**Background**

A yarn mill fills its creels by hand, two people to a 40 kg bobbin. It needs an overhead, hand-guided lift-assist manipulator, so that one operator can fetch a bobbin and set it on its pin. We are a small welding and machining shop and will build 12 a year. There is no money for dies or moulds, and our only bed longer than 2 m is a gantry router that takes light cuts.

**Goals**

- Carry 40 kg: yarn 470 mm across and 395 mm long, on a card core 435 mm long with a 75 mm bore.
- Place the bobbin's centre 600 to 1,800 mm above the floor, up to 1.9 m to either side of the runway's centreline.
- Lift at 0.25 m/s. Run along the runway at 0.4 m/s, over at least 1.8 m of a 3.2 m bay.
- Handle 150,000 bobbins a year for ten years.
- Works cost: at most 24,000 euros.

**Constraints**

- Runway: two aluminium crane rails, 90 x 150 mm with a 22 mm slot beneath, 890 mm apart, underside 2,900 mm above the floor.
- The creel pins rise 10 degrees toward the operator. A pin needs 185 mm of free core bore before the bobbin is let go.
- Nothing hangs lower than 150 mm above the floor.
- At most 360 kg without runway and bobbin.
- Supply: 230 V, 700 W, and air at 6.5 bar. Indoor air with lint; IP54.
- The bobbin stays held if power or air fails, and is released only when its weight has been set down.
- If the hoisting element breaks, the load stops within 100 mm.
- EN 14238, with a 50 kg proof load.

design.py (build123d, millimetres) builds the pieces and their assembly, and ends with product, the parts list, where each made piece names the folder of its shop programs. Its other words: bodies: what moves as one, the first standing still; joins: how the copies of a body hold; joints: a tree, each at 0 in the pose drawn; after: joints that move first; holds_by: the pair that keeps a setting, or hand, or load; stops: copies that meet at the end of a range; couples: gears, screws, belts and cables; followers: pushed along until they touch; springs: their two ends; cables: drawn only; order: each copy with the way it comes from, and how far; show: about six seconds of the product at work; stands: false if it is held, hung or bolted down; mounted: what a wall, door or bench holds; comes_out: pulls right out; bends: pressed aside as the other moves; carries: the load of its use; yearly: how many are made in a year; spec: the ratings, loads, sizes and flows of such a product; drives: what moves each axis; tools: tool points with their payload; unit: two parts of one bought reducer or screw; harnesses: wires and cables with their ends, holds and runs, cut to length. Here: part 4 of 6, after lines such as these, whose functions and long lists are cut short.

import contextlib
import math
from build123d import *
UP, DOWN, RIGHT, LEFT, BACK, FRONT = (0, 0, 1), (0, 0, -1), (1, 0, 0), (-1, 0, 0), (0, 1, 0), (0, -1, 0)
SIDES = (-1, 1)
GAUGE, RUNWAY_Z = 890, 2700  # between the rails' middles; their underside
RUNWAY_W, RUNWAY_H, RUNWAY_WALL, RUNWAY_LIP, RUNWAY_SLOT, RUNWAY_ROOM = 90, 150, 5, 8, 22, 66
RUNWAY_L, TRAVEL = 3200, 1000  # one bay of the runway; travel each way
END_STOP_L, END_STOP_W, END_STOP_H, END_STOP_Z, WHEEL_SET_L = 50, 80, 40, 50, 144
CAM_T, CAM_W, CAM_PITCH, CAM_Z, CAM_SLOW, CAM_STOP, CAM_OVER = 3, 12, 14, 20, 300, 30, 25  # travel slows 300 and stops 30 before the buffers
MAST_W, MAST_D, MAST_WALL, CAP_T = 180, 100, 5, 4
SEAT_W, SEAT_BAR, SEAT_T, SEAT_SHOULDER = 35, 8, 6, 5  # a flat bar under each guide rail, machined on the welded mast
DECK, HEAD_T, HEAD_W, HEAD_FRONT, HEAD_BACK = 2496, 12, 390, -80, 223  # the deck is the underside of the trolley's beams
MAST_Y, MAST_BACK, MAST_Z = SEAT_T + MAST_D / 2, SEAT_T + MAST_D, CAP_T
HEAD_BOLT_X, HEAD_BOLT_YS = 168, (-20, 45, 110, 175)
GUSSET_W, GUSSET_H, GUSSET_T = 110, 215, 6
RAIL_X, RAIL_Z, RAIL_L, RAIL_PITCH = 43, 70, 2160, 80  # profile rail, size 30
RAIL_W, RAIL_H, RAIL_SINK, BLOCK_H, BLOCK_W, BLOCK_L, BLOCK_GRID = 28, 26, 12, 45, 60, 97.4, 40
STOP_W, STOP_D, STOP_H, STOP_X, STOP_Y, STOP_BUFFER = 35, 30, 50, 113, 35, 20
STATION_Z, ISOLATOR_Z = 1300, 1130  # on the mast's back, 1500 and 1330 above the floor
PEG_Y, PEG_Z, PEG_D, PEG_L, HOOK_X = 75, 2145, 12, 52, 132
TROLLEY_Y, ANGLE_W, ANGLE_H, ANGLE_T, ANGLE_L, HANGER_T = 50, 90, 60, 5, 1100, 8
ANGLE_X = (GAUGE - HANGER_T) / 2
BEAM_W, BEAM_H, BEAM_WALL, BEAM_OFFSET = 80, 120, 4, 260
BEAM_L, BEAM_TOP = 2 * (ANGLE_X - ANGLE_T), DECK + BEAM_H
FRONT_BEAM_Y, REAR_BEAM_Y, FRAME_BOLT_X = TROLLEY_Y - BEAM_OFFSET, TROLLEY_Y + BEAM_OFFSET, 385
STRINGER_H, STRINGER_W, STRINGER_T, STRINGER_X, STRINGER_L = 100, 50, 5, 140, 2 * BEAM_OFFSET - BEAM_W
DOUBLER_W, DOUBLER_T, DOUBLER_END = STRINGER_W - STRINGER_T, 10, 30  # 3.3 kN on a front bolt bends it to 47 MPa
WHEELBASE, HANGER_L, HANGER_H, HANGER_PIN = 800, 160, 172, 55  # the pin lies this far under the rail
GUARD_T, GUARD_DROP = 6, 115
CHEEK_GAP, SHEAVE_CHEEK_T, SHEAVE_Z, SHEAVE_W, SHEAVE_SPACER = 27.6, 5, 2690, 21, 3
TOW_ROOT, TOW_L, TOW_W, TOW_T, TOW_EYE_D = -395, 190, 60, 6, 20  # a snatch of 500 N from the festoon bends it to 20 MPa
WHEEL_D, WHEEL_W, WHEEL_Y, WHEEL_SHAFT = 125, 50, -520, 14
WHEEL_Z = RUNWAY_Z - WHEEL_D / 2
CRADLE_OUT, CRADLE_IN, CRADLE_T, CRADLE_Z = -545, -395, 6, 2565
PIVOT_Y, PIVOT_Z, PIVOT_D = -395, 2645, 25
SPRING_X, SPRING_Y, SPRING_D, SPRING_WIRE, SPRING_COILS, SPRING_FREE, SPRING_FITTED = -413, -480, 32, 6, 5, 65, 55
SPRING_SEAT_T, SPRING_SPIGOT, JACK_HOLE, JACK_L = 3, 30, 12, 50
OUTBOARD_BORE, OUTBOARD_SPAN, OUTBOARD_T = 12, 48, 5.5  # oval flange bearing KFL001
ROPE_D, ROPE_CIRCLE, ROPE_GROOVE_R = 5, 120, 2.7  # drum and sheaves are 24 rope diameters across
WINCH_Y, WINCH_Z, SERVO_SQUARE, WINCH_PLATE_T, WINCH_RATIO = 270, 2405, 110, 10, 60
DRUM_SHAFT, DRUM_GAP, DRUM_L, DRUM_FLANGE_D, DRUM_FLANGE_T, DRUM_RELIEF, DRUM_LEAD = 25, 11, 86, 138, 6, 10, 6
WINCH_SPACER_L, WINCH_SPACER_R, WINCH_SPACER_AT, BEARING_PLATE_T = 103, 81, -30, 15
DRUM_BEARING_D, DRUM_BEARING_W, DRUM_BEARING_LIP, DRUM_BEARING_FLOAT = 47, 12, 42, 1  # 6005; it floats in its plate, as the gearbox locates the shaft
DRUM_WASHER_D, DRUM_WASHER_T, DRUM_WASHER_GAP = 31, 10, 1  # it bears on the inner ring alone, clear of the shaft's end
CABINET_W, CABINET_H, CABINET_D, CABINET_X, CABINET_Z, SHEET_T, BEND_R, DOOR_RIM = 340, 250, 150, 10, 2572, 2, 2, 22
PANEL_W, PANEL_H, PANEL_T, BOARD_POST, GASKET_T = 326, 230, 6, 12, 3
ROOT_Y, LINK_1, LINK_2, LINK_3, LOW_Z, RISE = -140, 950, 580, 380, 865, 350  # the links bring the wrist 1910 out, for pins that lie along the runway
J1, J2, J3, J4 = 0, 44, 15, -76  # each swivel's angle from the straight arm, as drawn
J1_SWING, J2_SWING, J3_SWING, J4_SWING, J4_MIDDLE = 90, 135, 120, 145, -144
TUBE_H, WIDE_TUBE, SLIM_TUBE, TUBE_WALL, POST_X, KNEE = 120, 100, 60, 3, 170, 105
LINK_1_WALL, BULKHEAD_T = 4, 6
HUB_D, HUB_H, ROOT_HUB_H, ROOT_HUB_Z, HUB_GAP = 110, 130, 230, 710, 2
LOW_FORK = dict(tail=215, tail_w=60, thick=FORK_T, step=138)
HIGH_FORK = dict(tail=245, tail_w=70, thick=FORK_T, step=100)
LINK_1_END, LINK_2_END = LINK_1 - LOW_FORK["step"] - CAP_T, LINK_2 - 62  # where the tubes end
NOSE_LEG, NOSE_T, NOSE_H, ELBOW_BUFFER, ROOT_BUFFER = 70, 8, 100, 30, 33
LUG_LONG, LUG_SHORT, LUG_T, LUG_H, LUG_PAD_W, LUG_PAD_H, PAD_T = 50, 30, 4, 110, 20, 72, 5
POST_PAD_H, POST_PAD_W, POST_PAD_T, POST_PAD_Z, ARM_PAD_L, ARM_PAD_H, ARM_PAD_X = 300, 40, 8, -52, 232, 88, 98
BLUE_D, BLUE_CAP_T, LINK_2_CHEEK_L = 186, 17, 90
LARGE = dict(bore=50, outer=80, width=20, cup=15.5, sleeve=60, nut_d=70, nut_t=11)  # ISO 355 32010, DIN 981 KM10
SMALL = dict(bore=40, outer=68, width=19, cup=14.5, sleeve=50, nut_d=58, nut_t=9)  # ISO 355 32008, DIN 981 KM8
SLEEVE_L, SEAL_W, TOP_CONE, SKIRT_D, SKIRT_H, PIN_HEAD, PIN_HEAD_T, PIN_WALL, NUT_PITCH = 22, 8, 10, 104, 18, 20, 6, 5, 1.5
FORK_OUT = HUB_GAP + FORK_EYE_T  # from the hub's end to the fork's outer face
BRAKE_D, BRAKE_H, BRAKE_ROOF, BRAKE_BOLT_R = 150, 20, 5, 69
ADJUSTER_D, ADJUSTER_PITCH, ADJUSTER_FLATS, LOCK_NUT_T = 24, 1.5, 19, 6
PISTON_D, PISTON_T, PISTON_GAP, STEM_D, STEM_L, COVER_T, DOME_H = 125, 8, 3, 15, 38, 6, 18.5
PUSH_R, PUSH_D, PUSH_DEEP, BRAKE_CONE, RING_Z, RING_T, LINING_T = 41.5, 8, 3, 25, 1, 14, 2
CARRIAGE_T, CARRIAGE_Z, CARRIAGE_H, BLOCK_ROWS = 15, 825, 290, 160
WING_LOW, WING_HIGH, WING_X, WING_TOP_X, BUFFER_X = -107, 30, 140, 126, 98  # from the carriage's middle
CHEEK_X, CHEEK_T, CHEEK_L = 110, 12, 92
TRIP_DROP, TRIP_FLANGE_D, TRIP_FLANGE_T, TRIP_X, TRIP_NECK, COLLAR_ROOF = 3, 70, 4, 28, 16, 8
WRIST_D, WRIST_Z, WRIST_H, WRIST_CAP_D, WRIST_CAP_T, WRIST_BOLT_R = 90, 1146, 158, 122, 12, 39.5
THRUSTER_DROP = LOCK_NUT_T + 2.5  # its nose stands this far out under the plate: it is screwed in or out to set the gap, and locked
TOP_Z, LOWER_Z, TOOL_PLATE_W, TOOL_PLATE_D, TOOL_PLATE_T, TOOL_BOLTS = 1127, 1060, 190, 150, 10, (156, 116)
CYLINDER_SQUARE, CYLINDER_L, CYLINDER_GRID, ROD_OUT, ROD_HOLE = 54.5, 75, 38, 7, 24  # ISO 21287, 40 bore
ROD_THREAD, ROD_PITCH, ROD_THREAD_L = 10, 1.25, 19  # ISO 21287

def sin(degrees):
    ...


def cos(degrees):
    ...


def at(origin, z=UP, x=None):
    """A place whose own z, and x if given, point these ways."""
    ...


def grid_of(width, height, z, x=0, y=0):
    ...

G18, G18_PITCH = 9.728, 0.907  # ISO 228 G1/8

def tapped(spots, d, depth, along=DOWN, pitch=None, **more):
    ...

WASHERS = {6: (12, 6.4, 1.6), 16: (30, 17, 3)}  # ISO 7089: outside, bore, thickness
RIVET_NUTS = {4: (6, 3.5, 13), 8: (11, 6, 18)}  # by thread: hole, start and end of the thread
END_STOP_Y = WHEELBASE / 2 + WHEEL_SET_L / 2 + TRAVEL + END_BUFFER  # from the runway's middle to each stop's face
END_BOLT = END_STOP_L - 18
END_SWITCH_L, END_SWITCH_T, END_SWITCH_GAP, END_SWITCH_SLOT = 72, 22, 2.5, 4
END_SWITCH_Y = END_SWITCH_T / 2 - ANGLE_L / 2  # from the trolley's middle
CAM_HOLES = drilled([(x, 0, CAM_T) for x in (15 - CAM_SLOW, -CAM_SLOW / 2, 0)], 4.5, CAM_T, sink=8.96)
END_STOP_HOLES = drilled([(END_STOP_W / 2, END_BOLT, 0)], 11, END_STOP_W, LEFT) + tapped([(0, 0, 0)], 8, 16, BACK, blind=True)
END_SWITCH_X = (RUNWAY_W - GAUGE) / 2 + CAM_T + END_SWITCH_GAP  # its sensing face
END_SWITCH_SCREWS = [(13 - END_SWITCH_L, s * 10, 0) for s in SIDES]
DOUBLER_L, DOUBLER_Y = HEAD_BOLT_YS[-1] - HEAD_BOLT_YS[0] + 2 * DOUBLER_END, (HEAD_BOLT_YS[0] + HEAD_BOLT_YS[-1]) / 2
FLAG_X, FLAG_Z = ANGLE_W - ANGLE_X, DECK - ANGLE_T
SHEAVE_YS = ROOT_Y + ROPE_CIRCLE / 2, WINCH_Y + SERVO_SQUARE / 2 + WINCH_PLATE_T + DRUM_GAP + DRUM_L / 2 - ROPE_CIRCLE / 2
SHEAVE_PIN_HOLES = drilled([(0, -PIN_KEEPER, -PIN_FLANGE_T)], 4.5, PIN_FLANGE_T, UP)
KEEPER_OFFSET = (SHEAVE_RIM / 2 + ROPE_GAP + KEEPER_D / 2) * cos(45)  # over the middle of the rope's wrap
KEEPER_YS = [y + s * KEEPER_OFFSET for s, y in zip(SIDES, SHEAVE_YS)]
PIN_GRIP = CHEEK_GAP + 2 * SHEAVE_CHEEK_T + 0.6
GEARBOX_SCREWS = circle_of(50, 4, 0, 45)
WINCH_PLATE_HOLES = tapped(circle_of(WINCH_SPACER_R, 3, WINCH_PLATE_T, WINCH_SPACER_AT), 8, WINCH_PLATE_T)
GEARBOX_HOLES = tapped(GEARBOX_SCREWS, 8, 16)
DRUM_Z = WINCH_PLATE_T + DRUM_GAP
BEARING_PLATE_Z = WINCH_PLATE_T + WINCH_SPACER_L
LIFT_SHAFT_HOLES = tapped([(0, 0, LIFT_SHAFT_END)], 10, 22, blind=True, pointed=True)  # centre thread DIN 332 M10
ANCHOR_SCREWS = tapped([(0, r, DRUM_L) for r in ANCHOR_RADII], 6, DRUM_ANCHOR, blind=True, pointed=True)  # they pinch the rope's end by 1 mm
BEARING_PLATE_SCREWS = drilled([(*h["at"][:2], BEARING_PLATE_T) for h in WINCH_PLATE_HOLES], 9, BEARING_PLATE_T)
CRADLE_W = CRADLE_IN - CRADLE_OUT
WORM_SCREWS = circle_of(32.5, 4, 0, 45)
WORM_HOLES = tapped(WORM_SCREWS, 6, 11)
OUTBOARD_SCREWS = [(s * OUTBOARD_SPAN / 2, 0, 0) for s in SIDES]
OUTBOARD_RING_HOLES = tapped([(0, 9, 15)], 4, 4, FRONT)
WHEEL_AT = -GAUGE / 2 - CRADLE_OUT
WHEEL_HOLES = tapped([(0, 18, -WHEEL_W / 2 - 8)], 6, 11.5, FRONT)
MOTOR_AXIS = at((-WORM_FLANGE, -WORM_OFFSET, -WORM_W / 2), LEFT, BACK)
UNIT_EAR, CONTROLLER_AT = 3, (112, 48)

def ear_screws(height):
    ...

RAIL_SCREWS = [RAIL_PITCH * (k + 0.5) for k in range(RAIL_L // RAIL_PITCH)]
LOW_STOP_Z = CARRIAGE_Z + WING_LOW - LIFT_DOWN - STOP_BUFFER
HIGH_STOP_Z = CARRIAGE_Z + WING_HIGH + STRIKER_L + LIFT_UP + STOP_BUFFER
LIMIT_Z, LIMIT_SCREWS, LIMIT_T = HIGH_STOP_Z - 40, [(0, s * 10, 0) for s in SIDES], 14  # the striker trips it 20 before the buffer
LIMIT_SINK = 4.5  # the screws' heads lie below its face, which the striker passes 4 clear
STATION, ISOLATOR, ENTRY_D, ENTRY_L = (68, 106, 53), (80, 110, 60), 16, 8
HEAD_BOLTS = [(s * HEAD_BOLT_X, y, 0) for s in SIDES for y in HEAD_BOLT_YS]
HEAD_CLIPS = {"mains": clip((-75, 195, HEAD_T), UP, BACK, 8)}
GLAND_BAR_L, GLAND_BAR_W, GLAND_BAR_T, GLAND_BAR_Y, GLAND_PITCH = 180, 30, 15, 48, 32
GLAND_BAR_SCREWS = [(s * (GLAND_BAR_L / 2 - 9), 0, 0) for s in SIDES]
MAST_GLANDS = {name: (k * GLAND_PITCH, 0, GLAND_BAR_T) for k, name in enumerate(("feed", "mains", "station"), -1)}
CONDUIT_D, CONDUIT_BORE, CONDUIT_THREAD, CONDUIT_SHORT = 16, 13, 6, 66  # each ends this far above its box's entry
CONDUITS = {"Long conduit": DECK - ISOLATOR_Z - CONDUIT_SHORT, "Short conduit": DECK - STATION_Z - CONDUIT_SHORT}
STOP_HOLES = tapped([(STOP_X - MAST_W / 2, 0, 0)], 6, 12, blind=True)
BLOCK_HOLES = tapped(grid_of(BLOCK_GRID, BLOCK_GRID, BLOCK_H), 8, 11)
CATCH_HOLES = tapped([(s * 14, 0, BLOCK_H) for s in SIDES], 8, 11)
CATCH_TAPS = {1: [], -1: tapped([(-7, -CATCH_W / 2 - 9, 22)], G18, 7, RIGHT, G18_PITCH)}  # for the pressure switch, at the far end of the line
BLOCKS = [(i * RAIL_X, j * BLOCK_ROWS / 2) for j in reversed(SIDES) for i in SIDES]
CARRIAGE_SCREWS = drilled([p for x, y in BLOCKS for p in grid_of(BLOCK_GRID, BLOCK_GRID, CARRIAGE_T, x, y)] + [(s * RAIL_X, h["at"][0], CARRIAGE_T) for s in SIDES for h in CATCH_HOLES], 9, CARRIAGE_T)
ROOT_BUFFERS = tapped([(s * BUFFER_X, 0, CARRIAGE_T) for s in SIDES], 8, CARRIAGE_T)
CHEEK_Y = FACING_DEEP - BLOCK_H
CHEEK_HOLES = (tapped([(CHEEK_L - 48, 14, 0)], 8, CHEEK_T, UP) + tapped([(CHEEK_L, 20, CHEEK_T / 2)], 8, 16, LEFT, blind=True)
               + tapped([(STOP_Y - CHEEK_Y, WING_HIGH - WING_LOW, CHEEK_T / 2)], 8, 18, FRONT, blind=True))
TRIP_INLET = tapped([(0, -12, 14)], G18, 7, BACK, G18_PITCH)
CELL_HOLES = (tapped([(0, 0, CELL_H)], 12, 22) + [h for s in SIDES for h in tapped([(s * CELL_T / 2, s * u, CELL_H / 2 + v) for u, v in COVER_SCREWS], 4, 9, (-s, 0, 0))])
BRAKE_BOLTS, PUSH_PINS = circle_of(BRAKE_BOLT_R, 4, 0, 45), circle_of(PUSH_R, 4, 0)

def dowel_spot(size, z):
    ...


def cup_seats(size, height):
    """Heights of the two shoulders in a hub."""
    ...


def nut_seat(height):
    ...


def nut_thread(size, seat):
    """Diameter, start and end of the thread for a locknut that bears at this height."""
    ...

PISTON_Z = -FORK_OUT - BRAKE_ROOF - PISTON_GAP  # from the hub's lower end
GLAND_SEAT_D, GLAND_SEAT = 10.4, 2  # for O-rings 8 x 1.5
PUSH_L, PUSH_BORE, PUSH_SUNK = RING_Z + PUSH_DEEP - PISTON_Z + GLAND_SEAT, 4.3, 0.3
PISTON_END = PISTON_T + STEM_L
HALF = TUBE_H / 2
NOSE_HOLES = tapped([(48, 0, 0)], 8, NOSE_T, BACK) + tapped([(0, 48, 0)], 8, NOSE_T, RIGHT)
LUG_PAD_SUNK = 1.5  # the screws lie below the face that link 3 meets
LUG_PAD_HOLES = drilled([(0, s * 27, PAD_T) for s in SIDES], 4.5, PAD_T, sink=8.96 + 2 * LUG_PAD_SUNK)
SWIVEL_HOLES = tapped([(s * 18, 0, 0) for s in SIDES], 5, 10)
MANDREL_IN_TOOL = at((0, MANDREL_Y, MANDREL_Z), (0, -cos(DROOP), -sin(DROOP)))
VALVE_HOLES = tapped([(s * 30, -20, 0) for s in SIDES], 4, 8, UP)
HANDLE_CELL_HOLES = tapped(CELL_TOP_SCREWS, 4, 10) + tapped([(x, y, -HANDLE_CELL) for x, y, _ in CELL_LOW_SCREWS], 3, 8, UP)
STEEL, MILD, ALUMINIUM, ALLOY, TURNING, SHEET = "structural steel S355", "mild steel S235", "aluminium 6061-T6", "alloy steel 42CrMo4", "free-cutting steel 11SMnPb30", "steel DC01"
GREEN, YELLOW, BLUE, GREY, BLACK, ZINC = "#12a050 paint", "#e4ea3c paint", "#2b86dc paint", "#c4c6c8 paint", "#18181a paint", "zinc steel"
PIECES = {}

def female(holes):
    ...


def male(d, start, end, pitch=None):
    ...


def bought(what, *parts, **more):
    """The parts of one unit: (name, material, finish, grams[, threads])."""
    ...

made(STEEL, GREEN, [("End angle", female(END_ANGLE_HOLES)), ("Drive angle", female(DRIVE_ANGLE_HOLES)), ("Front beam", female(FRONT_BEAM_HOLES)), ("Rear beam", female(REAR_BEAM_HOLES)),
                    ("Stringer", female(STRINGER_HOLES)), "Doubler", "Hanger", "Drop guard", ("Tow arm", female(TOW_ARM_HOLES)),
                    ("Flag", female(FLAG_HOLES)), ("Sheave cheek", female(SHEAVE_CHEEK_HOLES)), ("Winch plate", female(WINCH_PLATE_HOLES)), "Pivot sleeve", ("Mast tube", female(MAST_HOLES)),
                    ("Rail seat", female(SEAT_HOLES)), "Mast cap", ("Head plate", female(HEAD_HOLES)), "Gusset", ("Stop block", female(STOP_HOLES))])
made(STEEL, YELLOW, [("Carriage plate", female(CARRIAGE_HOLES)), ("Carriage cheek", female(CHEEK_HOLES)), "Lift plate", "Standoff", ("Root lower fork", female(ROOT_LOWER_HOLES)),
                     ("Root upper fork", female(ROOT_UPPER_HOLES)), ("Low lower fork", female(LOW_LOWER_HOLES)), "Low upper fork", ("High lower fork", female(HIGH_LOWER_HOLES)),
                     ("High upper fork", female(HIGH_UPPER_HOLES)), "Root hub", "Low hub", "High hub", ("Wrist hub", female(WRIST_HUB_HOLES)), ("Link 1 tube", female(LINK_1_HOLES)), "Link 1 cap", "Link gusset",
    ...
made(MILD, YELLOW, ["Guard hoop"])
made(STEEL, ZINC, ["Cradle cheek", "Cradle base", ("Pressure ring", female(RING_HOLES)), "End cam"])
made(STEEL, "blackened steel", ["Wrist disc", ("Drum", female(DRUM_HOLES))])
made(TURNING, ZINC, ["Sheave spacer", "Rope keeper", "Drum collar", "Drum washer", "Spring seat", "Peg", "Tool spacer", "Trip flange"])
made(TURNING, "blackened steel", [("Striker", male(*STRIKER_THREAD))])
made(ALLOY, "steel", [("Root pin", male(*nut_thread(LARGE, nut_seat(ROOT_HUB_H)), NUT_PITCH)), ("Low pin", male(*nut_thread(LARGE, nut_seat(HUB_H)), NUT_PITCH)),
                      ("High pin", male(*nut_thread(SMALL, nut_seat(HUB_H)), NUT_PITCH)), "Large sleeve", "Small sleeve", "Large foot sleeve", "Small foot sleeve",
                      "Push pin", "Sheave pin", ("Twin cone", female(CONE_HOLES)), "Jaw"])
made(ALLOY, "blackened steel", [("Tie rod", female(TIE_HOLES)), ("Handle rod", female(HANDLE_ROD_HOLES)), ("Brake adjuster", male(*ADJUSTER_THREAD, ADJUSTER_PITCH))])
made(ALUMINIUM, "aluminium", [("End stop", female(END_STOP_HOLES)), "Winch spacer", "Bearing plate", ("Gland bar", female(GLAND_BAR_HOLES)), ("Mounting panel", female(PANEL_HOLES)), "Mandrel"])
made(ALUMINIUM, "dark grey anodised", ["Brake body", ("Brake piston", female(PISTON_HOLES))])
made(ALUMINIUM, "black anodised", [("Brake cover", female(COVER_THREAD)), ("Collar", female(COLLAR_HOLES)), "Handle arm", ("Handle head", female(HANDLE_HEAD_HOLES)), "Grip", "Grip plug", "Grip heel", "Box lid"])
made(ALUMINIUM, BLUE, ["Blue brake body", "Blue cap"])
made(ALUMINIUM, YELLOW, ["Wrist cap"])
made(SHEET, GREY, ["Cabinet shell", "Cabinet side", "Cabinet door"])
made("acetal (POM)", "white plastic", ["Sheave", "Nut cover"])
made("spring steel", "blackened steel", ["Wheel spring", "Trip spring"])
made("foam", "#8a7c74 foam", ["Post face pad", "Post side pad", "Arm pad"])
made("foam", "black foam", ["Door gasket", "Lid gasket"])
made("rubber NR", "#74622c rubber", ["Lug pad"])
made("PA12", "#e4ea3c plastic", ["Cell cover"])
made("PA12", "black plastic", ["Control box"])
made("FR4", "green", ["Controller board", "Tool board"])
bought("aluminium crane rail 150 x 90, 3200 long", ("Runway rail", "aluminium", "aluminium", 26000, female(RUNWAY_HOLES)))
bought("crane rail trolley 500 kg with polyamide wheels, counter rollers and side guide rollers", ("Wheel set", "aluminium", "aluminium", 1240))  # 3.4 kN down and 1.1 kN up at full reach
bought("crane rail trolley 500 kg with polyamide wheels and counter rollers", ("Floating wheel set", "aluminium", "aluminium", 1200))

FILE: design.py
bought("braked worm gear motor 230/400 V 180 W, IEC 63, gearbox 20:1, 18 N m", ("Worm box", "aluminium", GREY, 1200, female(WORM_HOLES)), ("Wheel shaft", "steel", "steel", 250),
       ("Travel motor", "aluminium", GREY, 4600), ("Fan cowl", "steel", GREY, 300))
bought("polyurethane drive wheel 125 x 50, keyed bore 14", ("Drive wheel", "polyurethane on aluminium", "#a8323c plastic", 1100, female(WHEEL_HOLES)))
bought("self-aligning oval flange bearing KFL001, bore 12", ("Outboard housing", "zinc", ZINC, 55), ("Outboard ring", "bearing steel", "ground steel", 20, female(OUTBOARD_RING_HOLES)))
bought("servo motor 230 V 600 W, 1.9 N m, with 24 V brake, absolute encoder and bevel planetary gearbox 60:1", ("Lift gearbox", "aluminium", BLACK, 5600, female(GEARBOX_HOLES)), ("Lift shaft", "steel", "steel", 1150, female(LIFT_SHAFT_HOLES)),
       ("Lift stator", "steel", BLACK, 3000), ("Lift rotor", "steel", "steel", 1500), ("Lift brake", "steel", BLACK, 1100), ("Lift encoder", "aluminium", "aluminium", 300))
bought("profile rail and carriages 30, standard, 2160 long, 38.7 kN", ("Guide rail", "bearing steel", "ground steel", 9650), ("Guide block", "bearing steel", "ground steel", 880, female(BLOCK_HOLES)))
for name, side, fitting in (("Right catch", 1, "a twin elbow"), ("Left catch", -1, "an elbow and a G1/8 gauge port")):
    bought(f"spring-applied, air-released braking element for profile rail 30, 2.5 kN, with {fitting}", (name, "steel", "nickel", 900, female(CATCH_HOLES + CATCH_TAPS[side])))
bought("miniature air pressure switch G1/8, 24 V PNP, normally open, set to 5.5 bar", ("Catch switch", "brass", "nickel", 35, male(G18, -6, 0, G18_PITCH)))
bought("spring balancer 3 kg, 2 m of cord", ("Balancer", "ABS", "#1c3cc0 plastic", 600), ("Balancer hook", "steel", ZINC, 60))
bought("inductive limit switch 24 V, normally closed, 8 mm range", ("Limit switch", "PBT", "black plastic", 40))
bought("three-track inductive limit switch 24 V, normally closed, 6 mm range", ("End switch", "aluminium", "aluminium", 150))
bought("3/2 plunger valve, 4 mm bore, inlet G1/8, panel neck M16x1.5", ("Trip valve", "aluminium", "black anodised", 45, male(TRIP_NECK, -COLLAR_ROOF, 0, 1.5) + female(TRIP_INLET)),
       ("Trip plunger", "stainless steel", "stainless steel", 4))
bought("screw-in non-return valve G1/8, push-in 6 mm, 10 bar, flow toward the thread, opens at 0.1 bar", ("Check valve", "brass", "nickel", 14, male(G18, -6, 0, G18_PITCH)))
bought("flexible moulded brake lining 2 mm, friction 0.4, cut to size", ("Lining", "moulded friction material", "#4a3a2c plastic", 17))
bought("load cell 750 kg, class C3, M12, with RS-485 amplifier 24 V", ("Load cell", "steel", BLACK, 780, female(CELL_HOLES) + male(12, -20, 0)))  # the catches slip before its 7.4 kN
bought("ring force cell 500 N, 44 x 17 x 25, bridge 350 ohm", ("Handle cell", "aluminium", "aluminium", 80, female(HANDLE_CELL_HOLES)))
bought("self-adhesive enabling strip switch for a 30 grip, two channels, 2 NO, 24 V 0.5 A, IP65", ("Enabling strip", "TPE", "black rubber", 25))
bought("PTFE-lined steel bush 16 x 18 x 12", ("Grip bush", "steel", "steel", 5))
bought("junction block, one air way 6 mm with a branch and ten cores, with two M8 sockets", ("Spiral foot", "PA6", "black plastic", 50))
bought("junction block, one air way 6 mm and ten cores, with M12 socket", ("Spiral head", "PA6", "black plastic", 50))
bought("air filter-regulator G1/4, 40 um, 6.5 bar", ("Regulator", "aluminium", "aluminium", 210))
bought("cold-plate servo drive 230 V 750 W with two-channel safe torque off, limit, enable and quick-stop inputs, braking chopper and brake output", ("Servo drive", "PC-ABS V0", "dark grey plastic", 900))
bought("cold-plate frequency inverter 230 V 250 W with two-channel safe torque off, limit inputs and brake output", ("Inverter", "PC-ABS V0", "dark grey plastic", 600))
bought("two-pole circuit breaker 230 V 6 A", ("Breaker", "PA6 V0", "light grey plastic", 220))
bought("two-pole modular contactor 230 V 20 A, its coil fed from its inlet through a two-pole control socket", ("Contactor", "PA6 V0", "light grey plastic", 130))
bought("two-channel safety relay 24 V with cross-fault detection, monitored reset and three force-guided outputs", ("Safety relay", "PA6 V0", "yellow plastic", 190))
bought("enclosed two-pole main switch 230 V 16 A, lockable, IP65", ("Isolator", "PC V0", "light grey plastic", 230), ("Isolator knob", "PA6", "red plastic", 20))
bought("emergency stop station 24 V 3 A, 2 NC, with a reset key 1 NO, IP65", ("Stop station", "PC", "yellow plastic", 170), ("Station mushroom", "PA6", "red plastic", 30), ("Reset key", "PA6", "blue plastic", 12))
bought("mains filter 230 V 6 A with three outlets", ("Mains filter", "steel", ZINC, 350))
bought("enclosed power supply 230 V to 24 V 50 W", ("Power supply", "aluminium", "aluminium", 230))
bought("LED signal lamp 22 mm, 24 V, white", ("Lamp", "PC", "white plastic", 16, male(22, -14, 0, 1.5)))
bought("panel display for hours and faults, 5 V, serial, adhesive bezel", ("Display", "ABS", "black plastic", 18))
bought("emergency stop 22 mm, 2 NC, 24 V 3 A", ("Stop button", "PA6", "red plastic", 45, male(22, -14, 0, 1.5)))
bought("double push button 22 mm, 2 NO, 24 V 3 A", ("Push button", "PA6", "green plastic", 22, male(22, -14, 0, 1.5)))
bought("panel nut M22x1.5", ("Button nut", "PA6", "black plastic", 2, female(tapped([(0, 0, 4)], 22, 4, pitch=1.5))))
bought("weld nut DIN 929 M10", ("Weld nut", MILD, GREEN, 10, female(tapped([(0, 0, 8)], 10, 8))))
for d, (_, start, end) in RIVET_NUTS.items():
    bought(f"closed-end blind rivet nut M{d}, flush head", (f"Rivet nut M{d}", "steel", ZINC, d * d / 8, female(tapped([(0, 0, -start)], d, end - start))))
bought("earthing weld stud M4 x 8", ("Earth stud", MILD, "steel", 1, male(4, 1, 8)))
bought("terminal box 230 V 16 A with three terminals and three glands, IP65", ("Inlet box", "PC V0", "light grey plastic", 130))
bought("half of a polypropylene twin clamp for lines of 6 and 8", ("Tow clamp", "PP", "black plastic", 14))
for name, length in CONDUITS.items():
    bought(f"aluminium conduit EN 61386 16, threaded M16x1.5, with a plastic end bush, {length} long", (name, "aluminium", "aluminium", round(0.18 * length), male(CONDUIT_D, 0, CONDUIT_THREAD, 1.5)))
bought("braking resistor 100 ohm 200 W in an aluminium case, IP65, with a hand-reset thermostat 160 C, 1 NC, 230 V", ("Braking resistor", "aluminium", "aluminium", 490))
bought("gland nut M16x1.5", ("Gland nut", "brass", "nickel", 3, female(tapped([(0, 0, 3)], 16, 3, pitch=1.5))))
bought("hexagon standoff M3 x 12, male-female", ("Board post", "brass", "nickel", 2.5, male(3, -5, 0) + female(tapped([(0, 0, BOARD_POST)], 3, 7))))
bought("rotary union, one air way 10 bar, with slip ring 10 x 2 A and sealing collar 68", ("Swivel stator", "aluminium", "aluminium", 280, female(SWIVEL_HOLES)), ("Swivel rotor", "stainless steel", "stainless steel", 150))
bought("spring-applied, air-released brake thruster 850 N, 2 mm stroke, long nose M24x1.5", ("Thruster", "aluminium", "black anodised", 160, male(ADJUSTER_D, -THRUSTER_DROP, TOOL_PLATE_T, ADJUSTER_PITCH)), ("Thruster pad", "phenolic laminate", "black plastic", 20))
bought("push-in distributor, four ports 6 mm", ("Manifold", "PBT", "black plastic", 35))
bought("valve block 24 V 3 x 1 W: 5/2 two-coil valve with pilot checks and pressure switch, 3/2 brake valve", ("Valve block", "aluminium", "#e6eaf0 paint", 480, female(VALVE_HOLES)))
bought("compact air cylinder ISO 21287 40 x 30, rod thread M10x1.25", ("Cylinder", "aluminium", "aluminium", 410), ("Cylinder rod", "stainless steel", "stainless steel", 95, male(ROD_THREAD, CYLINDER_L + ROD_OUT, CYLINDER_L + ROD_OUT + ROD_THREAD_L, ROD_PITCH)))
bought("garter spring 52 x 2.5, coiled of 0.5 wire", ("Garter spring", "spring steel", "stainless steel", 4), flexible=True)
bought("yarn bobbin on a 75 mm paper core", ("Bobbin yarn", "polyester yarn", "#f2f2f4 plastic", 39600), ("Bobbin core", "card", "#77706e paint", 400), prop=True)
bought("push-in swivel tee G1/8, 6 mm", ("Tee", "PBT", "black plastic", 16, male(G18, -6, 0, G18_PITCH)))
bought("push-in swivel elbow G1/8, 6 mm", ("Elbow", "PBT", "black plastic", 12, male(G18, -6, 0, G18_PITCH)))
bought("taper roller bearing 32010, 50 x 80 x 20", ("Large cup", "bearing steel 100Cr6", "ground steel", 125), ("Large cone", "bearing steel 100Cr6", "ground steel", 250))
bought("taper roller bearing 32008, 40 x 68 x 19", ("Small cup", "bearing steel 100Cr6", "ground steel", 89), ("Small cone", "bearing steel 100Cr6", "ground steel", 181))
for word, size in (("Large", LARGE), ("Small", SMALL)):
    bought(f"rotary shaft seal {size['sleeve']} x {size['outer']} x {SEAL_W}, type A, nbr", (f"{word} seal", "rubber NBR", "black rubber", 32))
    bought(f"bearing locknut DIN 981 M{size['bore']}x1.5, self-locking", (f"{word} locknut", "steel", ZINC, 2 * size["nut_d"], female(tapped([(0, 0, 0)], size["bore"], size["nut_t"], UP, NUT_PITCH))))
bought("ribbed rubber plug 30", ("Pin plug", "rubber EPDM", "light grey rubber", 4))
bought("ribbed rubber plug 40, grey", ("Root pin plug", "rubber EPDM", "light grey rubber", 7))
bought("ribbed rubber plug 40", ("Nose plug", "rubber NBR", "black rubber", 7))
bought("ribbed rubber plug 15", ("Hoop plug", "rubber EPDM", "light grey rubber", 1))
bought("slit two-hole sealing grommet 25, for 6 and 5.4", ("Grommet", "rubber NBR", "black rubber", 7))
bought("stack of three disc springs DIN 2093 C, 80 x 41 x 2.25, in series, free height 15.6, 6390 N as fitted", ("Disc spring", "spring steel", "blackened steel", 196))
bought("flat lock nut M24x1.5, 30 across flats", ("Lock nut", "steel", "blackened steel", 17, female(tapped([(0, 0, 0)], ADJUSTER_D, LOCK_NUT_T, UP, ADJUSTER_PITCH))))
bought("shaft circlip DIN 471 15 x 1", ("Circlip", "spring steel", "blackened steel", 1), flexible=True)
bought("grease nipple M6, DIN 71412 A", ("Grease nipple", "steel", ZINC, 3, male(6, -5.5, 0)))
bought("flush drive-in grease nipple 6, DIN 3405", ("Flush nipple", "steel", ZINC, 1.5))
bought("rubber bumper 25 x 20, stud M6", ("Stop buffer", "rubber NR", "black rubber", 20, male(6, -10, 0)))
bought("rubber bumper 30 x 33, stud M8", ("Buffer", "rubber NR", "black rubber", 40, male(8, -12, 0)))
bought("rubber bumper 40 x 50, stud M8", ("End buffer", "rubber NR", "black rubber", 95, male(8, -12, 0)))
bought("polyurethane rubber bumper 15 x 20, 90 Shore A, stud M4", ("Wrist buffer", "polyurethane rubber", "black rubber", 6, male(4, -7, 0)))
bought("large washer ISO 7093 M12", ("Load washer", "steel", ZINC, 22))
bought("blanking plug M16x1.5", ("Blanking plug", "PA6", "light grey plastic", 3, male(16, -8, 0, 1.5)))
bought("self-adhesive legend plate 27 x 18", ("Legend plate", "ABS", "#1c1c60 plastic", 0.5))
bought("conical rubber bumper 42 x 30, stud M8", ("Elbow buffer", "rubber NR", "black rubber", 55, male(8, -12, 0)))
bought("lifting eye bolt M8", ("Cord eye", "steel", ZINC, 50, male(8, -12.8, 0)))
bought("threaded terminal M12, swaged on the 5 mm rope, breaking load 14 kN", ("Rope terminal", "steel", ZINC, 55, male(12, -18, 10)))
for d in (6, 8, 10):
    bought(f"nylon cable clip {d} mm, M3", (f"Clip {d}", "PA6", "black plastic", 1))
PIECES.update({name: {"bought": what} for name, what in {
    "Gland 5": "GLAND M16", "Gland 6": "GLAND M16", "Gland 8": "GLAND M16",
    "Dowel": "ISO2338 5x12", "Drive pin": "ISO2338 3x12", "Piston ring": "ORING 119x3", "Pin ring": "ORING 8x1.5", "Stator ring": "ORING 62x3", "Insert M4": "INSERT M4x6", "Insert M3": "INSERT M3x4",
    "Sheave bearing inner": "BEARING 6002", "Sheave bearing outer": "BEARING 6002", "Drum bearing inner": "BEARING 6005", "Drum bearing outer": "BEARING 6005"}.items()})

# ---------------------------------------------------------------- where each copy goes, in the order of assembly

PLACES, BODIES, JOINS, STEPS, HOLDS = {}, {}, [], [[]], {}
STANDARDS = {"Cap screw": "ISO4762", "Button screw": "ISO7380", "Sunk screw": "ISO10642", "Set screw": "ISO4026", "Bolt": "ISO4017", "Nut": "ISO10511", "Thin nut": "ISO4035", "Washer": "ISO7089"}
RAIL_SCREW = "Cap screw M8x30"  # grade 12.9, and so not plated


def point(frame, spot=(0, 0, 0)):
    return [round(v, 3) for v in (frame * Pos(*spot)).position]


def heading(frame, way=UP):
    return [round(v, 6) for v in (frame * Pos(*way)).position - frame.position]


def copies(name, body, *places):
    kind, _, size = name.rpartition(" ")
    if kind in STANDARDS and size.startswith("M"):
        PIECES[name] = {"bought": f"{STANDARDS[kind]} {size}", "finish": "blackened steel" if name == RAIL_SCREW else ZINC}
    have = PLACES.setdefault(name, [])
    names = [f"{name}-{len(have) + k + 1}" for k in range(len(places))]
    have += places
    BODIES.setdefault(body, []).extend(names)
    return names


def place_of(copy):
    name, _, number = copy.rpartition("-")
    return PLACES[name][int(number) - 1]


def step(names, way=None, travel=150, **how):
    STEPS[-1].append({"put": names, **(how or ({"from": way, "travel": travel} if STEPS[-1] else {}))})
    return names


def put(name, body, *places, way=UP, travel=150, to=(), by="weld", **how):
    """Puts copies in, each from its own side `way`, and joins each to the copies in `to`."""
    names, ways = copies(name, body, *places), {}
    for copy, place in zip(names, places):
        ways.setdefault(tuple(heading(place, way)), []).append(copy)
    for side, some in ways.items():
        step(some, side, travel, **how)
    JOINS.extend([a, b, by] for a in names for b in to)
    return names


def screws(name, body, frame, spots, z=0, out=UP, travel=None):
    """Screws whose heads bear at height z over these spots of a frame."""
    length = int(name.rpartition("x")[2]) if "x" in name else 25
    return put(name, body, *[frame * at((x, y, z), out) for x, y, _ in spots], travel=travel or length + 5)


def spots_of(holes):
    return [h["at"] for h in holes]


def mouth(frame, hole):
    return frame * at(hole["at"], tuple(-Vector(hole["along"])))


@contextlib.contextmanager
def group(name, way=None, travel=300, **how):
    """What is put in here is built aside, and then goes in as one."""
    STEPS.append([])
    yield
    steps = STEPS.pop()
    first = not STEPS[-1]
    STEPS[-1] += [{"group": name, "steps": steps}, {"put": ["@" + name], **({} if first else how or {"from": way, "travel": travel})}]


def clips(host, body, frame, table):
    for name, c in table.items():
        place = frame * at(c["screw"], c["normal"], c["along"])
        HOLDS[f"{host} {name}"] = {"by": put(f"Clip {c['d']}", body, place, travel=20)[0], "at": point(frame, c["line"]), "along": heading(frame, c["along"])}
        put("Button screw M3x6", body, place * Pos(0, 0, 2), travel=11, **c["how"])


def gland(host, name, body, place):
    size = 5 if name in ("valves", "presence", "handle") else 8 if name in ("motor", "travel", "feed", "mains", "resistor") else 6
    HOLDS[f"{host} {name}"] = {"by": put("Blanking plug" if name == "spare" else f"Gland {size}", body, place, travel=20)[0], "at": point(place, (0, 0, 9)), "along": heading(place)}


def glands(host, body, frame, table, out, wall):
    for name, spot in table.items():
        place = frame * at(spot, out)
        gland(host, name, body, place)
        put("Gland nut", body, place * at((0, 0, -wall), DOWN), path=[heading(place, (0, 0, -10)), heading(frame, (-spot[0] / 4, -spot[1] / 4, CABINET_D))])


WORLD = Location()
LINK_1_AT = Location((0, ROOT_Y, LOW_Z), (0, 0, J1 - 90))
LINK_2_AT = LINK_1_AT * Pos(LINK_1, 0, 0) * Rot(0, 0, J2)
LINK_3_AT = LINK_2_AT * Pos(LINK_2, 0, RISE) * Rot(0, 0, J3)
WRIST_AT = LINK_3_AT * Pos(LINK_3, 0, WRIST_Z - LOW_Z - RISE)
TOOL_AT = WRIST_AT * Pos(0, 0, -WRIST_Z) * Rot(0, 0, J4 + 90)
MANDREL_AT = TOOL_AT * MANDREL_IN_TOOL
# Each fork's frame stands at its hub's lower end.
FORKS = Location((0, ROOT_Y, ROOT_HUB_Z), (0, 0, -90)), LINK_1_AT * Pos(LINK_1, 0, -HUB_H / 2), LINK_2_AT * Pos(LINK_2, 0, RISE - HUB_H / 2)
DRIVE_AT = at((CRADLE_OUT, WHEEL_Y, WHEEL_Z), RIGHT, BACK)
WINCH_AT = at((ROPE_CIRCLE / 2, WINCH_Y + SERVO_SQUARE / 2, WINCH_Z), BACK, LEFT)
CABINET_AT = at((CABINET_X, FRONT_BEAM_Y - BEAM_W / 2, CABINET_Z), FRONT)
CORNERS = [(i, j) for i in SIDES for j in SIDES]

# Runway and trolley
put("Runway rail", "runway", *[at((s * GAUGE / 2, TROLLEY_Y, RUNWAY_Z), UP, (-s, 0, 0)) for s in SIDES])
with group("trolley", FRONT, RUNWAY_L):
    front_beam = put("Front beam", "trolley", Pos(0, FRONT_BEAM_Y, DECK))
    stringers = put("Stringer", "trolley", *[at((s * STRINGER_X, TROLLEY_Y, DECK + STRINGER_H / 2), BACK, (0, 0, s)) for s in SIDES], to=front_beam)
    beams = front_beam + put("Rear beam", "trolley", Pos(0, REAR_BEAM_Y, DECK), way=BACK, to=stringers)
    for s, stringer in zip(SIDES, stringers):
        put("Doubler", "trolley", at((s * (STRINGER_X + STRINGER_T), DOUBLER_Y, DECK + STRINGER_T), UP, (s, 0, 0)), way=RIGHT, to=[stringer])
    for beam in beams:
        put("Weld nut", "trolley", *[place_of(beam) * at((s * FRAME_BOLT_X, 0, BEAM_WALL), UP, (s, 0, 0)) for s in SIDES], way=RIGHT, to=[beam])
    angles = (put("Drive angle", "trolley", at((-ANGLE_X, TROLLEY_Y, DECK - ANGLE_T), FRONT), way=FRONT, to=beams)
              + put("End angle", "trolley", at((ANGLE_X, TROLLEY_Y, DECK - ANGLE_T), BACK, LEFT), way=FRONT, to=beams))
    screws("Bolt M10x20", "trolley", WORLD, grid_of(2 * FRAME_BOLT_X, 2 * BEAM_OFFSET, 0, 0, TROLLEY_Y), DECK - ANGLE_T, DOWN)  # they set the gauge for welding
    for i, j in CORNERS:
        hanger = put("Hanger", "trolley", at((i * GAUGE / 2 - HANGER_T / 2, TROLLEY_Y + j * WHEELBASE / 2, DECK), RIGHT, BACK), way=BACK, to=[angles[i > 0]])
        put("Drop guard", "trolley", at((i * GAUGE / 2, TROLLEY_Y + j * (WHEELBASE + HANGER_L + GUARD_T) / 2 + i * GUARD_T / 2, RUNWAY_Z), (0, -i, 0), (i, 0, 0)), way=BACK, to=hanger)
    jack_nut = put("Weld nut", "trolley", at((SPRING_X, SPRING_Y, DECK - ANGLE_T), DOWN), to=angles[:1])
    put("Pivot sleeve", "trolley", at((CRADLE_OUT + CRADLE_T + 0.4, PIVOT_Y, PIVOT_Z), RIGHT), way=DOWN, to=["Hanger-1"])
    put("Flag", "trolley", at((FLAG_X, TROLLEY_Y - ANGLE_L / 2, FLAG_Z), FRONT), to=angles[:1])
    put("Sheave cheek", "trolley", *[at((s * (CHEEK_GAP + SHEAVE_CHEEK_T) / 2 - SHEAVE_CHEEK_T / 2, 0, BEAM_TOP), RIGHT, BACK) for s in SIDES], way=BACK, to=beams)
    put("Winch plate", "trolley", WINCH_AT, way=FRONT, to=beams[1:])
    put("Tow arm", "trolley", Pos(TOW_ROOT, REAR_BEAM_Y, BEAM_TOP), to=beams[1:])
    frame_studs = put("Earth stud", "trolley", at((-225, REAR_BEAM_Y + BEAM_W / 2, BEAM_TOP - 45), BACK), to=beams[1:]) + put("Earth stud", "trolley", at((STRINGER_X, 140, DECK + 60), LEFT), to=stringers[1:])
    for i, j in CORNERS:
        corner = Pos(i * GAUGE / 2, TROLLEY_Y + j * WHEELBASE / 2, RUNWAY_Z)
        put("Wheel set" if i < 0 else "Floating wheel set", "trolley", corner)
        put("Bolt M16x50", "trolley", corner * at((-14 * i, 0, -HANGER_PIN), (-i, 0, 0)), travel=60)
        put("Nut M16", "trolley", corner * at((14 * i, 0, -HANGER_PIN), (i, 0, 0)), travel=30)
for i, j in CORNERS:
    stop = at((i * GAUGE / 2, TROLLEY_Y + j * END_STOP_Y, RUNWAY_Z + END_STOP_Z), UP, (j, 0, 0))
    with group(f"end stop {len(PLACES.get('End stop', [])) + 1}", (0, j, 0)):
        put("End stop", "runway", stop)
        put("End buffer", "runway", mouth(stop, END_STOP_HOLES[1]))
    put("Bolt M10x110", "runway", stop * at((-i * j * RUNWAY_W / 2, END_BOLT, 0), (-i * j, 0, 0)))
    put("Nut M10", "runway", stop * at((i * j * RUNWAY_W / 2, END_BOLT, 0), (i * j, 0, 0)))
for s in SIDES:
    cam = at(((RUNWAY_W - GAUGE) / 2, TROLLEY_Y + END_SWITCH_Y + s * TRAVEL, RUNWAY_Z + CAM_Z), RIGHT, (0, s, 0))
    put("End cam", "runway", cam, travel=20)
    screws("Sunk screw M4x8", "runway", cam, spots_of(CAM_HOLES), CAM_T)
put("End switch", "trolley", at((END_SWITCH_X, TROLLEY_Y - ANGLE_L / 2, RUNWAY_Z + CAM_Z), BACK, LEFT), travel=40)
screws("Cap screw M4x30", "trolley", place_of("End switch-1"), END_SWITCH_SCREWS, END_SWITCH_T)

# Travel drive
with group("travel drive", FRONT):
    base = put("Cradle base", "cradle", Pos(CRADLE_OUT, WHEEL_Y, CRADLE_Z))
    put("Cradle cheek", "cradle", DRIVE_AT, DRIVE_AT * Pos(0, 0, CRADLE_W - CRADLE_T), way=BACK, to=base)
    screws("Washer M6", "cradle", DRIVE_AT, OUTBOARD_SCREWS, CRADLE_W - CRADLE_T, DOWN)
    screws("Bolt M6x25", "cradle", DRIVE_AT, OUTBOARD_SCREWS, CRADLE_W - CRADLE_T - WASHERS[6][2], DOWN)
    put("Drive wheel", "drive wheel", DRIVE_AT * Pos(0, 0, WHEEL_AT), way=BACK)
    step(copies("Worm box", "cradle", DRIVE_AT) + copies("Wheel shaft", "drive wheel", DRIVE_AT) + copies("Travel motor", "cradle", DRIVE_AT * MOTOR_AXIS)
         + copies("Fan cowl", "cradle", DRIVE_AT * MOTOR_AXIS), LEFT, 200)
    screws("Cap screw M6x16", "cradle", DRIVE_AT, WORM_SCREWS, CRADLE_T)
    put("Set screw M6x10", "drive wheel", mouth(DRIVE_AT * Pos(0, -1, WHEEL_AT), WHEEL_HOLES[0]), travel=20)
    outboard = DRIVE_AT * Pos(0, 0, CRADLE_W)
    step(copies("Outboard housing", "cradle", outboard) + copies("Outboard ring", "drive wheel", outboard), RIGHT, 40)
    screws("Nut M6", "cradle", outboard, OUTBOARD_SCREWS, OUTBOARD_T)
    put("Set screw M4x4", "drive wheel", mouth(outboard * Pos(0, 1, 0), OUTBOARD_RING_HOLES[0]), travel=20)
put("Bolt M12x170", "cradle", at((CRADLE_OUT, PIVOT_Y, PIVOT_Z), LEFT), travel=180)
put("Nut M12", "cradle", at((CRADLE_IN, PIVOT_Y, PIVOT_Z), RIGHT), travel=30)
SPRING_AT = Pos(SPRING_X, SPRING_Y, CRADLE_Z - SPRING_FITTED)
with group("wheel spring", FRONT):
    put("Spring seat", "trolley", SPRING_AT)
    put("Wheel spring", "trolley", SPRING_AT)
with group("jacking screw", DOWN, 60):
    screws(f"Bolt M10x{JACK_L}", "trolley", SPRING_AT, [(0, 0, 0)], JACK_HOLE - SPRING_SEAT_T - JACK_L, DOWN)
    put("Thin nut M10", "trolley", place_of(jack_nut[0]) * Pos(0, 0, 8), way=DOWN)

# Winch and sheaves
step([c for name, body in (("gearbox", "trolley"), ("stator", "trolley"), ("brake", "trolley"), ("encoder", "trolley"), ("rotor", "lift rotor"), ("shaft", "drum")) for c in copies("Lift " + name, body, WINCH_AT)], FRONT, 200)
screws("Cap screw M8x25", "trolley", WINCH_AT, GEARBOX_SCREWS, WINCH_PLATE_T)
with group("drum", BACK):
    put("Drum", "drum", WINCH_AT * Pos(0, 0, DRUM_Z))
    screws("Set screw M6x10", "drum", WINCH_AT, spots_of(ANCHOR_SCREWS), DRUM_Z + DRUM_L)
put("Drum collar", "drum", WINCH_AT * Pos(0, 0, DRUM_Z + DRUM_L))

outboard = WINCH_AT * Pos(0, 0, BEARING_PLATE_Z)
step(copies("Drum bearing outer", "trolley", outboard) + copies("Drum bearing inner", "drum", outboard), BACK)
put("Drum washer", "drum", outboard * Pos(0, 0, DRUM_BEARING_W))
screws("Cap screw M10x30", "drum", outboard, spots_of(LIFT_SHAFT_HOLES), DRUM_BEARING_W + DRUM_WASHER_T)  # 25 N m, against the motor's brake
put("Winch spacer", "trolley", *[WINCH_AT * at(h["at"], UP, side) for h, side in zip(WINCH_PLATE_HOLES, (RIGHT, RIGHT, LEFT))], way=RIGHT)
put("Bearing plate", "trolley", outboard)
screws("Cap screw M8x130", "trolley", outboard, spots_of(BEARING_PLATE_SCREWS), BEARING_PLATE_T)
for body, y in zip(("front sheave", "rear sheave"), SHEAVE_YS):
    axle = at((-SHEAVE_W / 2, y, SHEAVE_Z), RIGHT, BACK)
    with group(body, UP):
        sheave = put("Sheave", body, axle)
        step(copies("Sheave bearing outer", body, axle) + copies("Sheave bearing inner", "trolley", axle), LEFT)
        put("Sheave spacer", "trolley", axle * Pos(0, 0, 9))
        step(copies("Sheave bearing outer", body, axle * Pos(0, 0, SHEAVE_W - 9)) + copies("Sheave bearing inner", "trolley", axle * Pos(0, 0, SHEAVE_W - 9)), RIGHT)
    JOINS += [[ring, sheave[0], "press"] for ring in BODIES[body][1:]]
    put("Sheave spacer", "trolley", axle * Pos(0, 0, -SHEAVE_SPACER), axle * Pos(0, 0, SHEAVE_W), way=BACK)
    pin = put("Sheave pin", "trolley", axle * Pos(0, 0, (SHEAVE_W - CHEEK_GAP) / 2 - SHEAVE_CHEEK_T), way=DOWN, travel=50)
    put("Circlip", "trolley", place_of(pin[0]) * Pos(0, 0, PIN_GRIP + 0.05), travel=20, to=pin, by="snap")
    put("Button screw M4x8", "trolley", mouth(place_of(pin[0]), SHEAVE_PIN_HOLES[0]), travel=15)
for y in KEEPER_YS:
    keeper = at((-CHEEK_GAP / 2, y, SHEAVE_Z + KEEPER_OFFSET), RIGHT, BACK)
    put("Rope keeper", "trolley", keeper, way=BACK)
    screws("Cap screw M6x50", "trolley", keeper, [(0, 0, 0)], -SHEAVE_CHEEK_T, DOWN)
    screws("Nut M6", "trolley", keeper, [(0, 0, 0)], CHEEK_GAP + SHEAVE_CHEEK_T)

# Mast
MAST_AT = Pos(0, MAST_Y, MAST_Z)
with group("mast", path=[(0, 0, -5), (0, -15, 0), (0, 0, -100)]):
    mast = put("Mast tube", "trolley", MAST_AT)
    head = put("Head plate", "trolley", Pos(0, 0, DECK - HEAD_T), to=mast)
    put("Mast cap", "trolley", Pos(0, MAST_Y, 0), way=DOWN, to=mast)
    for s in SIDES:
        corner = Location((s * (MAST_W / 2 - 2 * MAST_WALL), SEAT_T + 2 * MAST_WALL, DECK - HEAD_T), (0, 0, 45 * s - 90)) * Pos(2 * MAST_WALL, 0, 0)
        put("Gusset", "trolley", *[root * at((0, GUSSET_T / 2, 0), FRONT) for root in (corner, Location((s * 60, MAST_BACK, DECK - HEAD_T), (0, 0, 90)))], way=RIGHT, to=mast + head)
    stops = put("Stop block", "trolley", *[at((s * MAST_W / 2, STOP_Y, LOW_STOP_Z), UP, (s, 0, 0)) for s in SIDES], at((MAST_W / 2, STOP_Y, HIGH_STOP_Z), DOWN), way=RIGHT, to=mast)
    put("Rail seat", "trolley", at((-RAIL_X, 0, RAIL_Z), FRONT, UP), at((RAIL_X, 0, RAIL_Z + RAIL_L), FRONT, DOWN), to=mast)
    mast_stud = put("Earth stud", "trolley", Pos(75, 140, DECK), to=head)
    for s in SIDES:
        rail = at((s * RAIL_X, 0, RAIL_Z), FRONT, UP)
        put("Guide rail", "trolley", rail)
        screws(RAIL_SCREW, "trolley", rail, [(x, 0, 0) for x in RAIL_SCREWS], RAIL_H - RAIL_SINK)
    put("Guide block", "carriage", *[at((x, 0, CARRIAGE_Z + z), FRONT, DOWN) for x, z in BLOCKS[:2]], way=RIGHT, travel=950)
    for s, name in zip(SIDES, ("Left catch", "Right catch")):
        put(name, "carriage", at((s * RAIL_X, 0, CARRIAGE_Z), FRONT, DOWN), way=RIGHT, travel=850)
    put("Catch switch", "carriage", mouth(place_of("Left catch-1"), CATCH_TAPS[-1][0]), travel=30)
    put("Guide block", "carriage", *[at((x, 0, CARRIAGE_Z + z), FRONT, DOWN) for x, z in BLOCKS[2:]], way=RIGHT, travel=800)
    put("Stop buffer", "trolley", *[mouth(place_of(stop), STOP_HOLES[0]) for stop in stops], travel=20)
    clips("head", "trolley", place_of(head[0]), HEAD_CLIPS)
    with group("conduits", UP, CONDUITS["Long conduit"] + 50):
        bar = Pos(0, GLAND_BAR_Y, DECK)
        put("Gland bar", "trolley", bar)
        for name, (x, y, z) in MAST_GLANDS.items():
            put("Short conduit" if name == "station" else "Long conduit", "trolley", bar * Pos(x, y), way=DOWN, travel=20)
            gland("bar", name, "trolley", bar * Pos(x, y, z))
    screws("Bolt M6x25", "trolley", bar, GLAND_BAR_SCREWS, GLAND_BAR_T)
    limit = at((MAST_W / 2, STOP_Y, LIMIT_Z), RIGHT, BACK)
    put("Limit switch", "trolley", limit)
    screws("Cap screw M4x16", "trolley", limit, LIMIT_SCREWS, LIMIT_T - LIMIT_SINK)
    for names, z, size, spots in ((("Stop station", "Station mushroom", "Reset key"), STATION_Z, STATION, (22, -26)), (("Isolator", "Isolator knob"), ISOLATOR_Z, ISOLATOR, (0,))):
        back = at((0, MAST_BACK, z), BACK, LEFT)
        step(copies(names[0], "trolley", back) + [copies(name, "trolley", back * Pos(0, y, size[2]))[0] for name, y in zip(names[1:], spots)], BACK)
        screws("Button screw M4x8", "trolley", back, ear_screws(size[1]), UNIT_EAR)
screws("Washer M16", "trolley", WORLD, HEAD_BOLTS, DECK - HEAD_T, DOWN)
screws("Bolt M16x55", "trolley", WORLD, HEAD_BOLTS, DECK - HEAD_T - WASHERS[16][2], DOWN)
for s in SIDES:
    for name, z in (("Washer M16", 0), ("Nut M16", WASHERS[16][2])):
        put(name, "trolley", *[Pos(s * HEAD_BOLT_X, y, DECK + STRINGER_T + DOUBLER_T + z) for y in HEAD_BOLT_YS], path=[(0, 0, 30), (s * 60, 0, 0)])
    peg, hook = at((s * MAST_W / 2, PEG_Y, PEG_Z), (s, 0, 0)), at((s * HOOK_X, PEG_Y, PEG_Z), UP, (s, 0, 0))
    with group(f"balancer {len(PLACES.get('Peg', [])) + 1}", (s, 0, 0)):
        pegs = put("Peg", "trolley", peg)
        hung = step(copies("Balancer hook", "trolley", hook) + copies("Balancer", "trolley", hook), (-s, 0, 0))
    screws("Cap screw M6x60", "trolley", peg, [(0, 0, 0)], PEG_L)
    JOINS.append([hung[0], pegs[0], "rests"])

# Carriage
CARRIAGE_AT = at((0, CHEEK_Y, CARRIAGE_Z), FRONT)


def fork(word, body, frame, height, to):
    put(f"{word} lower fork", body, frame * Pos(0, 0, -FORK_OUT), way=DOWN, to=to)
    put(f"{word} upper fork", body, frame * at((0, 0, height + FORK_OUT), DOWN), way=DOWN, to=to)


with group("carriage", FRONT):
    plate = put("Carriage plate", "carriage", CARRIAGE_AT)
    fork("Root", "carriage", FORKS[0], ROOT_HUB_H, plate)
    cheeks = put("Carriage cheek", "carriage", *[at((s * (CHEEK_X + CHEEK_T / 2) - CHEEK_T / 2, CHEEK_Y, CARRIAGE_Z + WING_LOW), RIGHT, BACK) for s in SIDES], way=RIGHT, to=plate)
screws("Cap screw M8x20", "carriage", CARRIAGE_AT, spots_of(CARRIAGE_SCREWS), CARRIAGE_T)
root_buffers = put("Buffer", "carriage", *[mouth(CARRIAGE_AT, h) for h in ROOT_BUFFERS], travel=20)
put("Cord eye", "carriage", *[mouth(place_of(cheek), h) for cheek, h in zip(cheeks, CHEEK_HOLES)], travel=20)
put("Striker", "carriage", mouth(place_of(cheeks[1]), CHEEK_HOLES[2]), travel=30)


# Arm
def bearings(word, hub_copy, inner_body, outer_body, frame, seats):
    """Two taper roller bearings, back to back, their cups pressed against the hub's shoulders."""
    for place in (frame * at((0, 0, seats[0]), DOWN), frame * Pos(0, 0, seats[1])):
        cup, _ = step(copies(f"{word} cup", outer_body, place) + copies(f"{word} cone", inner_body, place), heading(place))
        JOINS.append([cup, hub_copy, "press"])


def fill_hub(n, word, size, hub_copy, parent, height):
    """What goes into the hub of swivel n before it enters its fork."""
    frame = FORKS[n - 1]
    bearings(word, hub_copy, parent, f"link {n}", frame, cup_seats(size, height))
    put(f"{word} seal", f"link {n}", frame * Pos(0, 0, SKIRT_H + 1), frame * at((0, 0, height - 1), DOWN), way=DOWN, to=[hub_copy], by="press")
    with group(f"lined ring {n}", DOWN):
        ring = put("Pressure ring", f"brake {n}", frame * Pos(0, 0, RING_Z))
        put("Lining", f"brake {n}", frame * Pos(0, 0, RING_Z), to=ring, by="glue")
    put(f"{word} foot sleeve", parent, frame * Pos(0, 0, -HUB_GAP), way=DOWN)


def close_swivel(n, word, size, pin_name, body_name, parent, height):
    """Pins swivel n, sets its preload, and builds its brake from beneath."""
    frame, brake = FORKS[n - 1], f"brake {n}"
    under = frame * at((0, 0, -FORK_OUT), DOWN)
    piston = under * Pos(0, 0, BRAKE_ROOF + PISTON_GAP)
    pin = put(pin_name, parent, frame, way=DOWN, travel=height + 60)
    put("Dowel", parent, frame * Pos(*dowel_spot(size, -FORK_OUT)[0]), way=DOWN, travel=20, to=pin, by="press")
    put(f"{word} sleeve", parent, frame * Pos(0, 0, height - TOP_CONE), travel=50)
    put(f"{word} locknut", parent, frame * Pos(0, 0, nut_seat(height)), travel=30)
    if n == 2:
        put("Nut cover", parent, frame * Pos(0, 0, height + FORK_OUT), travel=20, to=["Low upper fork-1"], by="press")
    else:
        put("Root pin plug" if n == 1 else "Pin plug", parent, frame * Pos(0, 0, nut_thread(size, nut_seat(height))[2]), travel=20, to=pin, by="press")
    put("Push pin", brake, *[frame * Pos(x, y, PISTON_Z - GLAND_SEAT) for x, y, _ in PUSH_PINS], way=DOWN, travel=40)
    put("Pin ring", parent, *[under * Pos(x, y, GLAND_SEAT / 2) for x, y, _ in PUSH_PINS], travel=20)
    put(body_name, parent, under, travel=40)
    put("Pin ring", brake, *[piston * Pos(x, y, GLAND_SEAT / 2) for x, y, _ in PUSH_PINS], travel=20)
    with group(f"piston {n}", DOWN, 40):
        put("Brake piston", brake, piston)
        put("Piston ring", brake, piston * Pos(0, 0, PISTON_T / 2), way=DOWN, travel=20)
    screws("Sunk screw M4x45", brake, piston, PUSH_PINS, PISTON_T - PUSH_SUNK)
    with group(f"cover {n}", DOWN, 60):
        cover = under * Pos(0, 0, BRAKE_H)
        put("Brake cover", parent, cover)
        put("Brake adjuster", parent, cover, way=DOWN, travel=40)
        put("Disc spring", parent, piston * Pos(0, 0, PISTON_T), way=DOWN, travel=40)
    screws("Button screw M6x40", parent, under, BRAKE_BOLTS, BRAKE_H + COVER_T)
    put("Lock nut", parent, cover * Pos(0, 0, DOME_H), travel=30)
    put("Elbow" if n == 1 else "Tee", brake, piston * Pos(0, 0, PISTON_END), travel=20)


with group("link 1", heading(LINK_1_AT, RIGHT)):
    tube = put("Link 1 tube", "link 1", LINK_1_AT)
    for x, way in ((BUFFER_X - BULKHEAD_T / 2, DOWN), (LINK_1 - LOW_FORK["tail"], UP)):
        put("Link 1 bulkhead", "link 1", LINK_1_AT * at((x, 0, 0), RIGHT, BACK), way=way, to=tube)
    root_hub = put("Root hub", "link 1", LINK_1_AT * Pos(0, 0, ROOT_HUB_Z - LOW_Z), way=LEFT, to=tube)
    put("Link gusset", "link 1", LINK_1_AT * at((HUB_D / 2, GUSSET_T / 2, -HALF), FRONT), way=FRONT, to=root_hub + tube)
    cap = put("Link 1 cap", "link 1", LINK_1_AT * at((LINK_1_END, 0, 0), RIGHT, BACK), to=tube)
    nose = LINK_1_AT * Pos(LINK_1_END + CAP_T + (NOSE_LEG + NOSE_T) * cos(45), 0, 0) * Rot(0, 0, 135)
    put("Nose", "link 1", nose, to=cap)
    fork("Low", "link 1", FORKS[1], HUB_H, tube + cap)
    put("Elbow buffer", "link 1", *[mouth(nose, h) for h in NOSE_HOLES], travel=20)
    fill_hub(1, "Large", LARGE, root_hub[0], "carriage", ROOT_HUB_H)
close_swivel(1, "Large", LARGE, "Root pin", "Brake body", "carriage", ROOT_HUB_H)

with group("link 2", heading(LINK_2_AT, RIGHT)):
    low_hub = put("Low hub", "link 2", LINK_2_AT * Pos(0, 0, -HUB_H / 2))
    stub = put("Link 2 stub", "link 2", LINK_2_AT, way=RIGHT, to=low_hub)
    put("Link 2 bulkhead", "link 2", LINK_2_AT * at((POST_X - HALF - CAP_T - 1, 0, 0), RIGHT, BACK), to=stub)
    knee = put("Link 2 lower knee", "link 2", LINK_2_AT, to=stub)
    post = put("Link 2 post", "link 2", LINK_2_AT, to=knee)
    knee = put("Link 2 upper knee", "link 2", LINK_2_AT, to=post)
    tube = put("Link 2 beam", "link 2", LINK_2_AT * Pos(0, 0, RISE), to=knee)
    put("Link 2 cap", "link 2", LINK_2_AT * at((LINK_2_END, 0, RISE), RIGHT, BACK), to=tube)
    put("Link 2 cheek", "link 2", *[LINK_2_AT * at((LINK_2 - HIGH_FORK["tail"] + LINK_2_CHEEK_L / 2, s * SLIM_TUBE / 2, RISE), (0, s, 0)) for s in SIDES], to=tube)
    # Each lug's short leg faces the side of link 3 at the end of its swing.
    lean = J3_SWING - 90
    heel_y = SLIM_TUBE / 2 + LUG_LONG * sin(lean) + LUG_T * cos(lean)
    heel_x = LINK_2 - (SLIM_TUBE / 2 + PAD_T + heel_y * sin(lean)) / cos(lean)
    lugs = put("Stop lug", "link 2", *[LINK_2_AT * at((heel_x, s * heel_y, RISE), (0, 0, s), (-cos(lean), -s * sin(lean), 0)) for s in SIDES], to=tube)
    fork("High", "link 2", FORKS[2], HUB_H, tube)
    for lug in lugs:
        face = place_of(lug) * at((0, LUG_SHORT / 2, 0), LEFT, BACK)
        put("Lug pad", "link 2", face, travel=20, to=[lug], by="glue")
        screws("Sunk screw M4x8", "link 2", face, spots_of(LUG_PAD_HOLES), PAD_T - LUG_PAD_SUNK)
    put("Post side pad", "link 2", *[LINK_2_AT * at((POST_X + HALF - POST_PAD_W / 2, s * SLIM_TUBE / 2, POST_PAD_Z + POST_PAD_H / 2), (0, s, 0)) for s in SIDES], to=post, by="glue")
    put("Post face pad", "link 2", LINK_2_AT * at((POST_X + HALF, 0, POST_PAD_Z + POST_PAD_H / 2), RIGHT, BACK), to=post, by="glue")
    fill_hub(2, "Large", LARGE, low_hub[0], "link 1", HUB_H)
close_swivel(2, "Large", LARGE, "Low pin", "Brake body", "link 1", HUB_H)
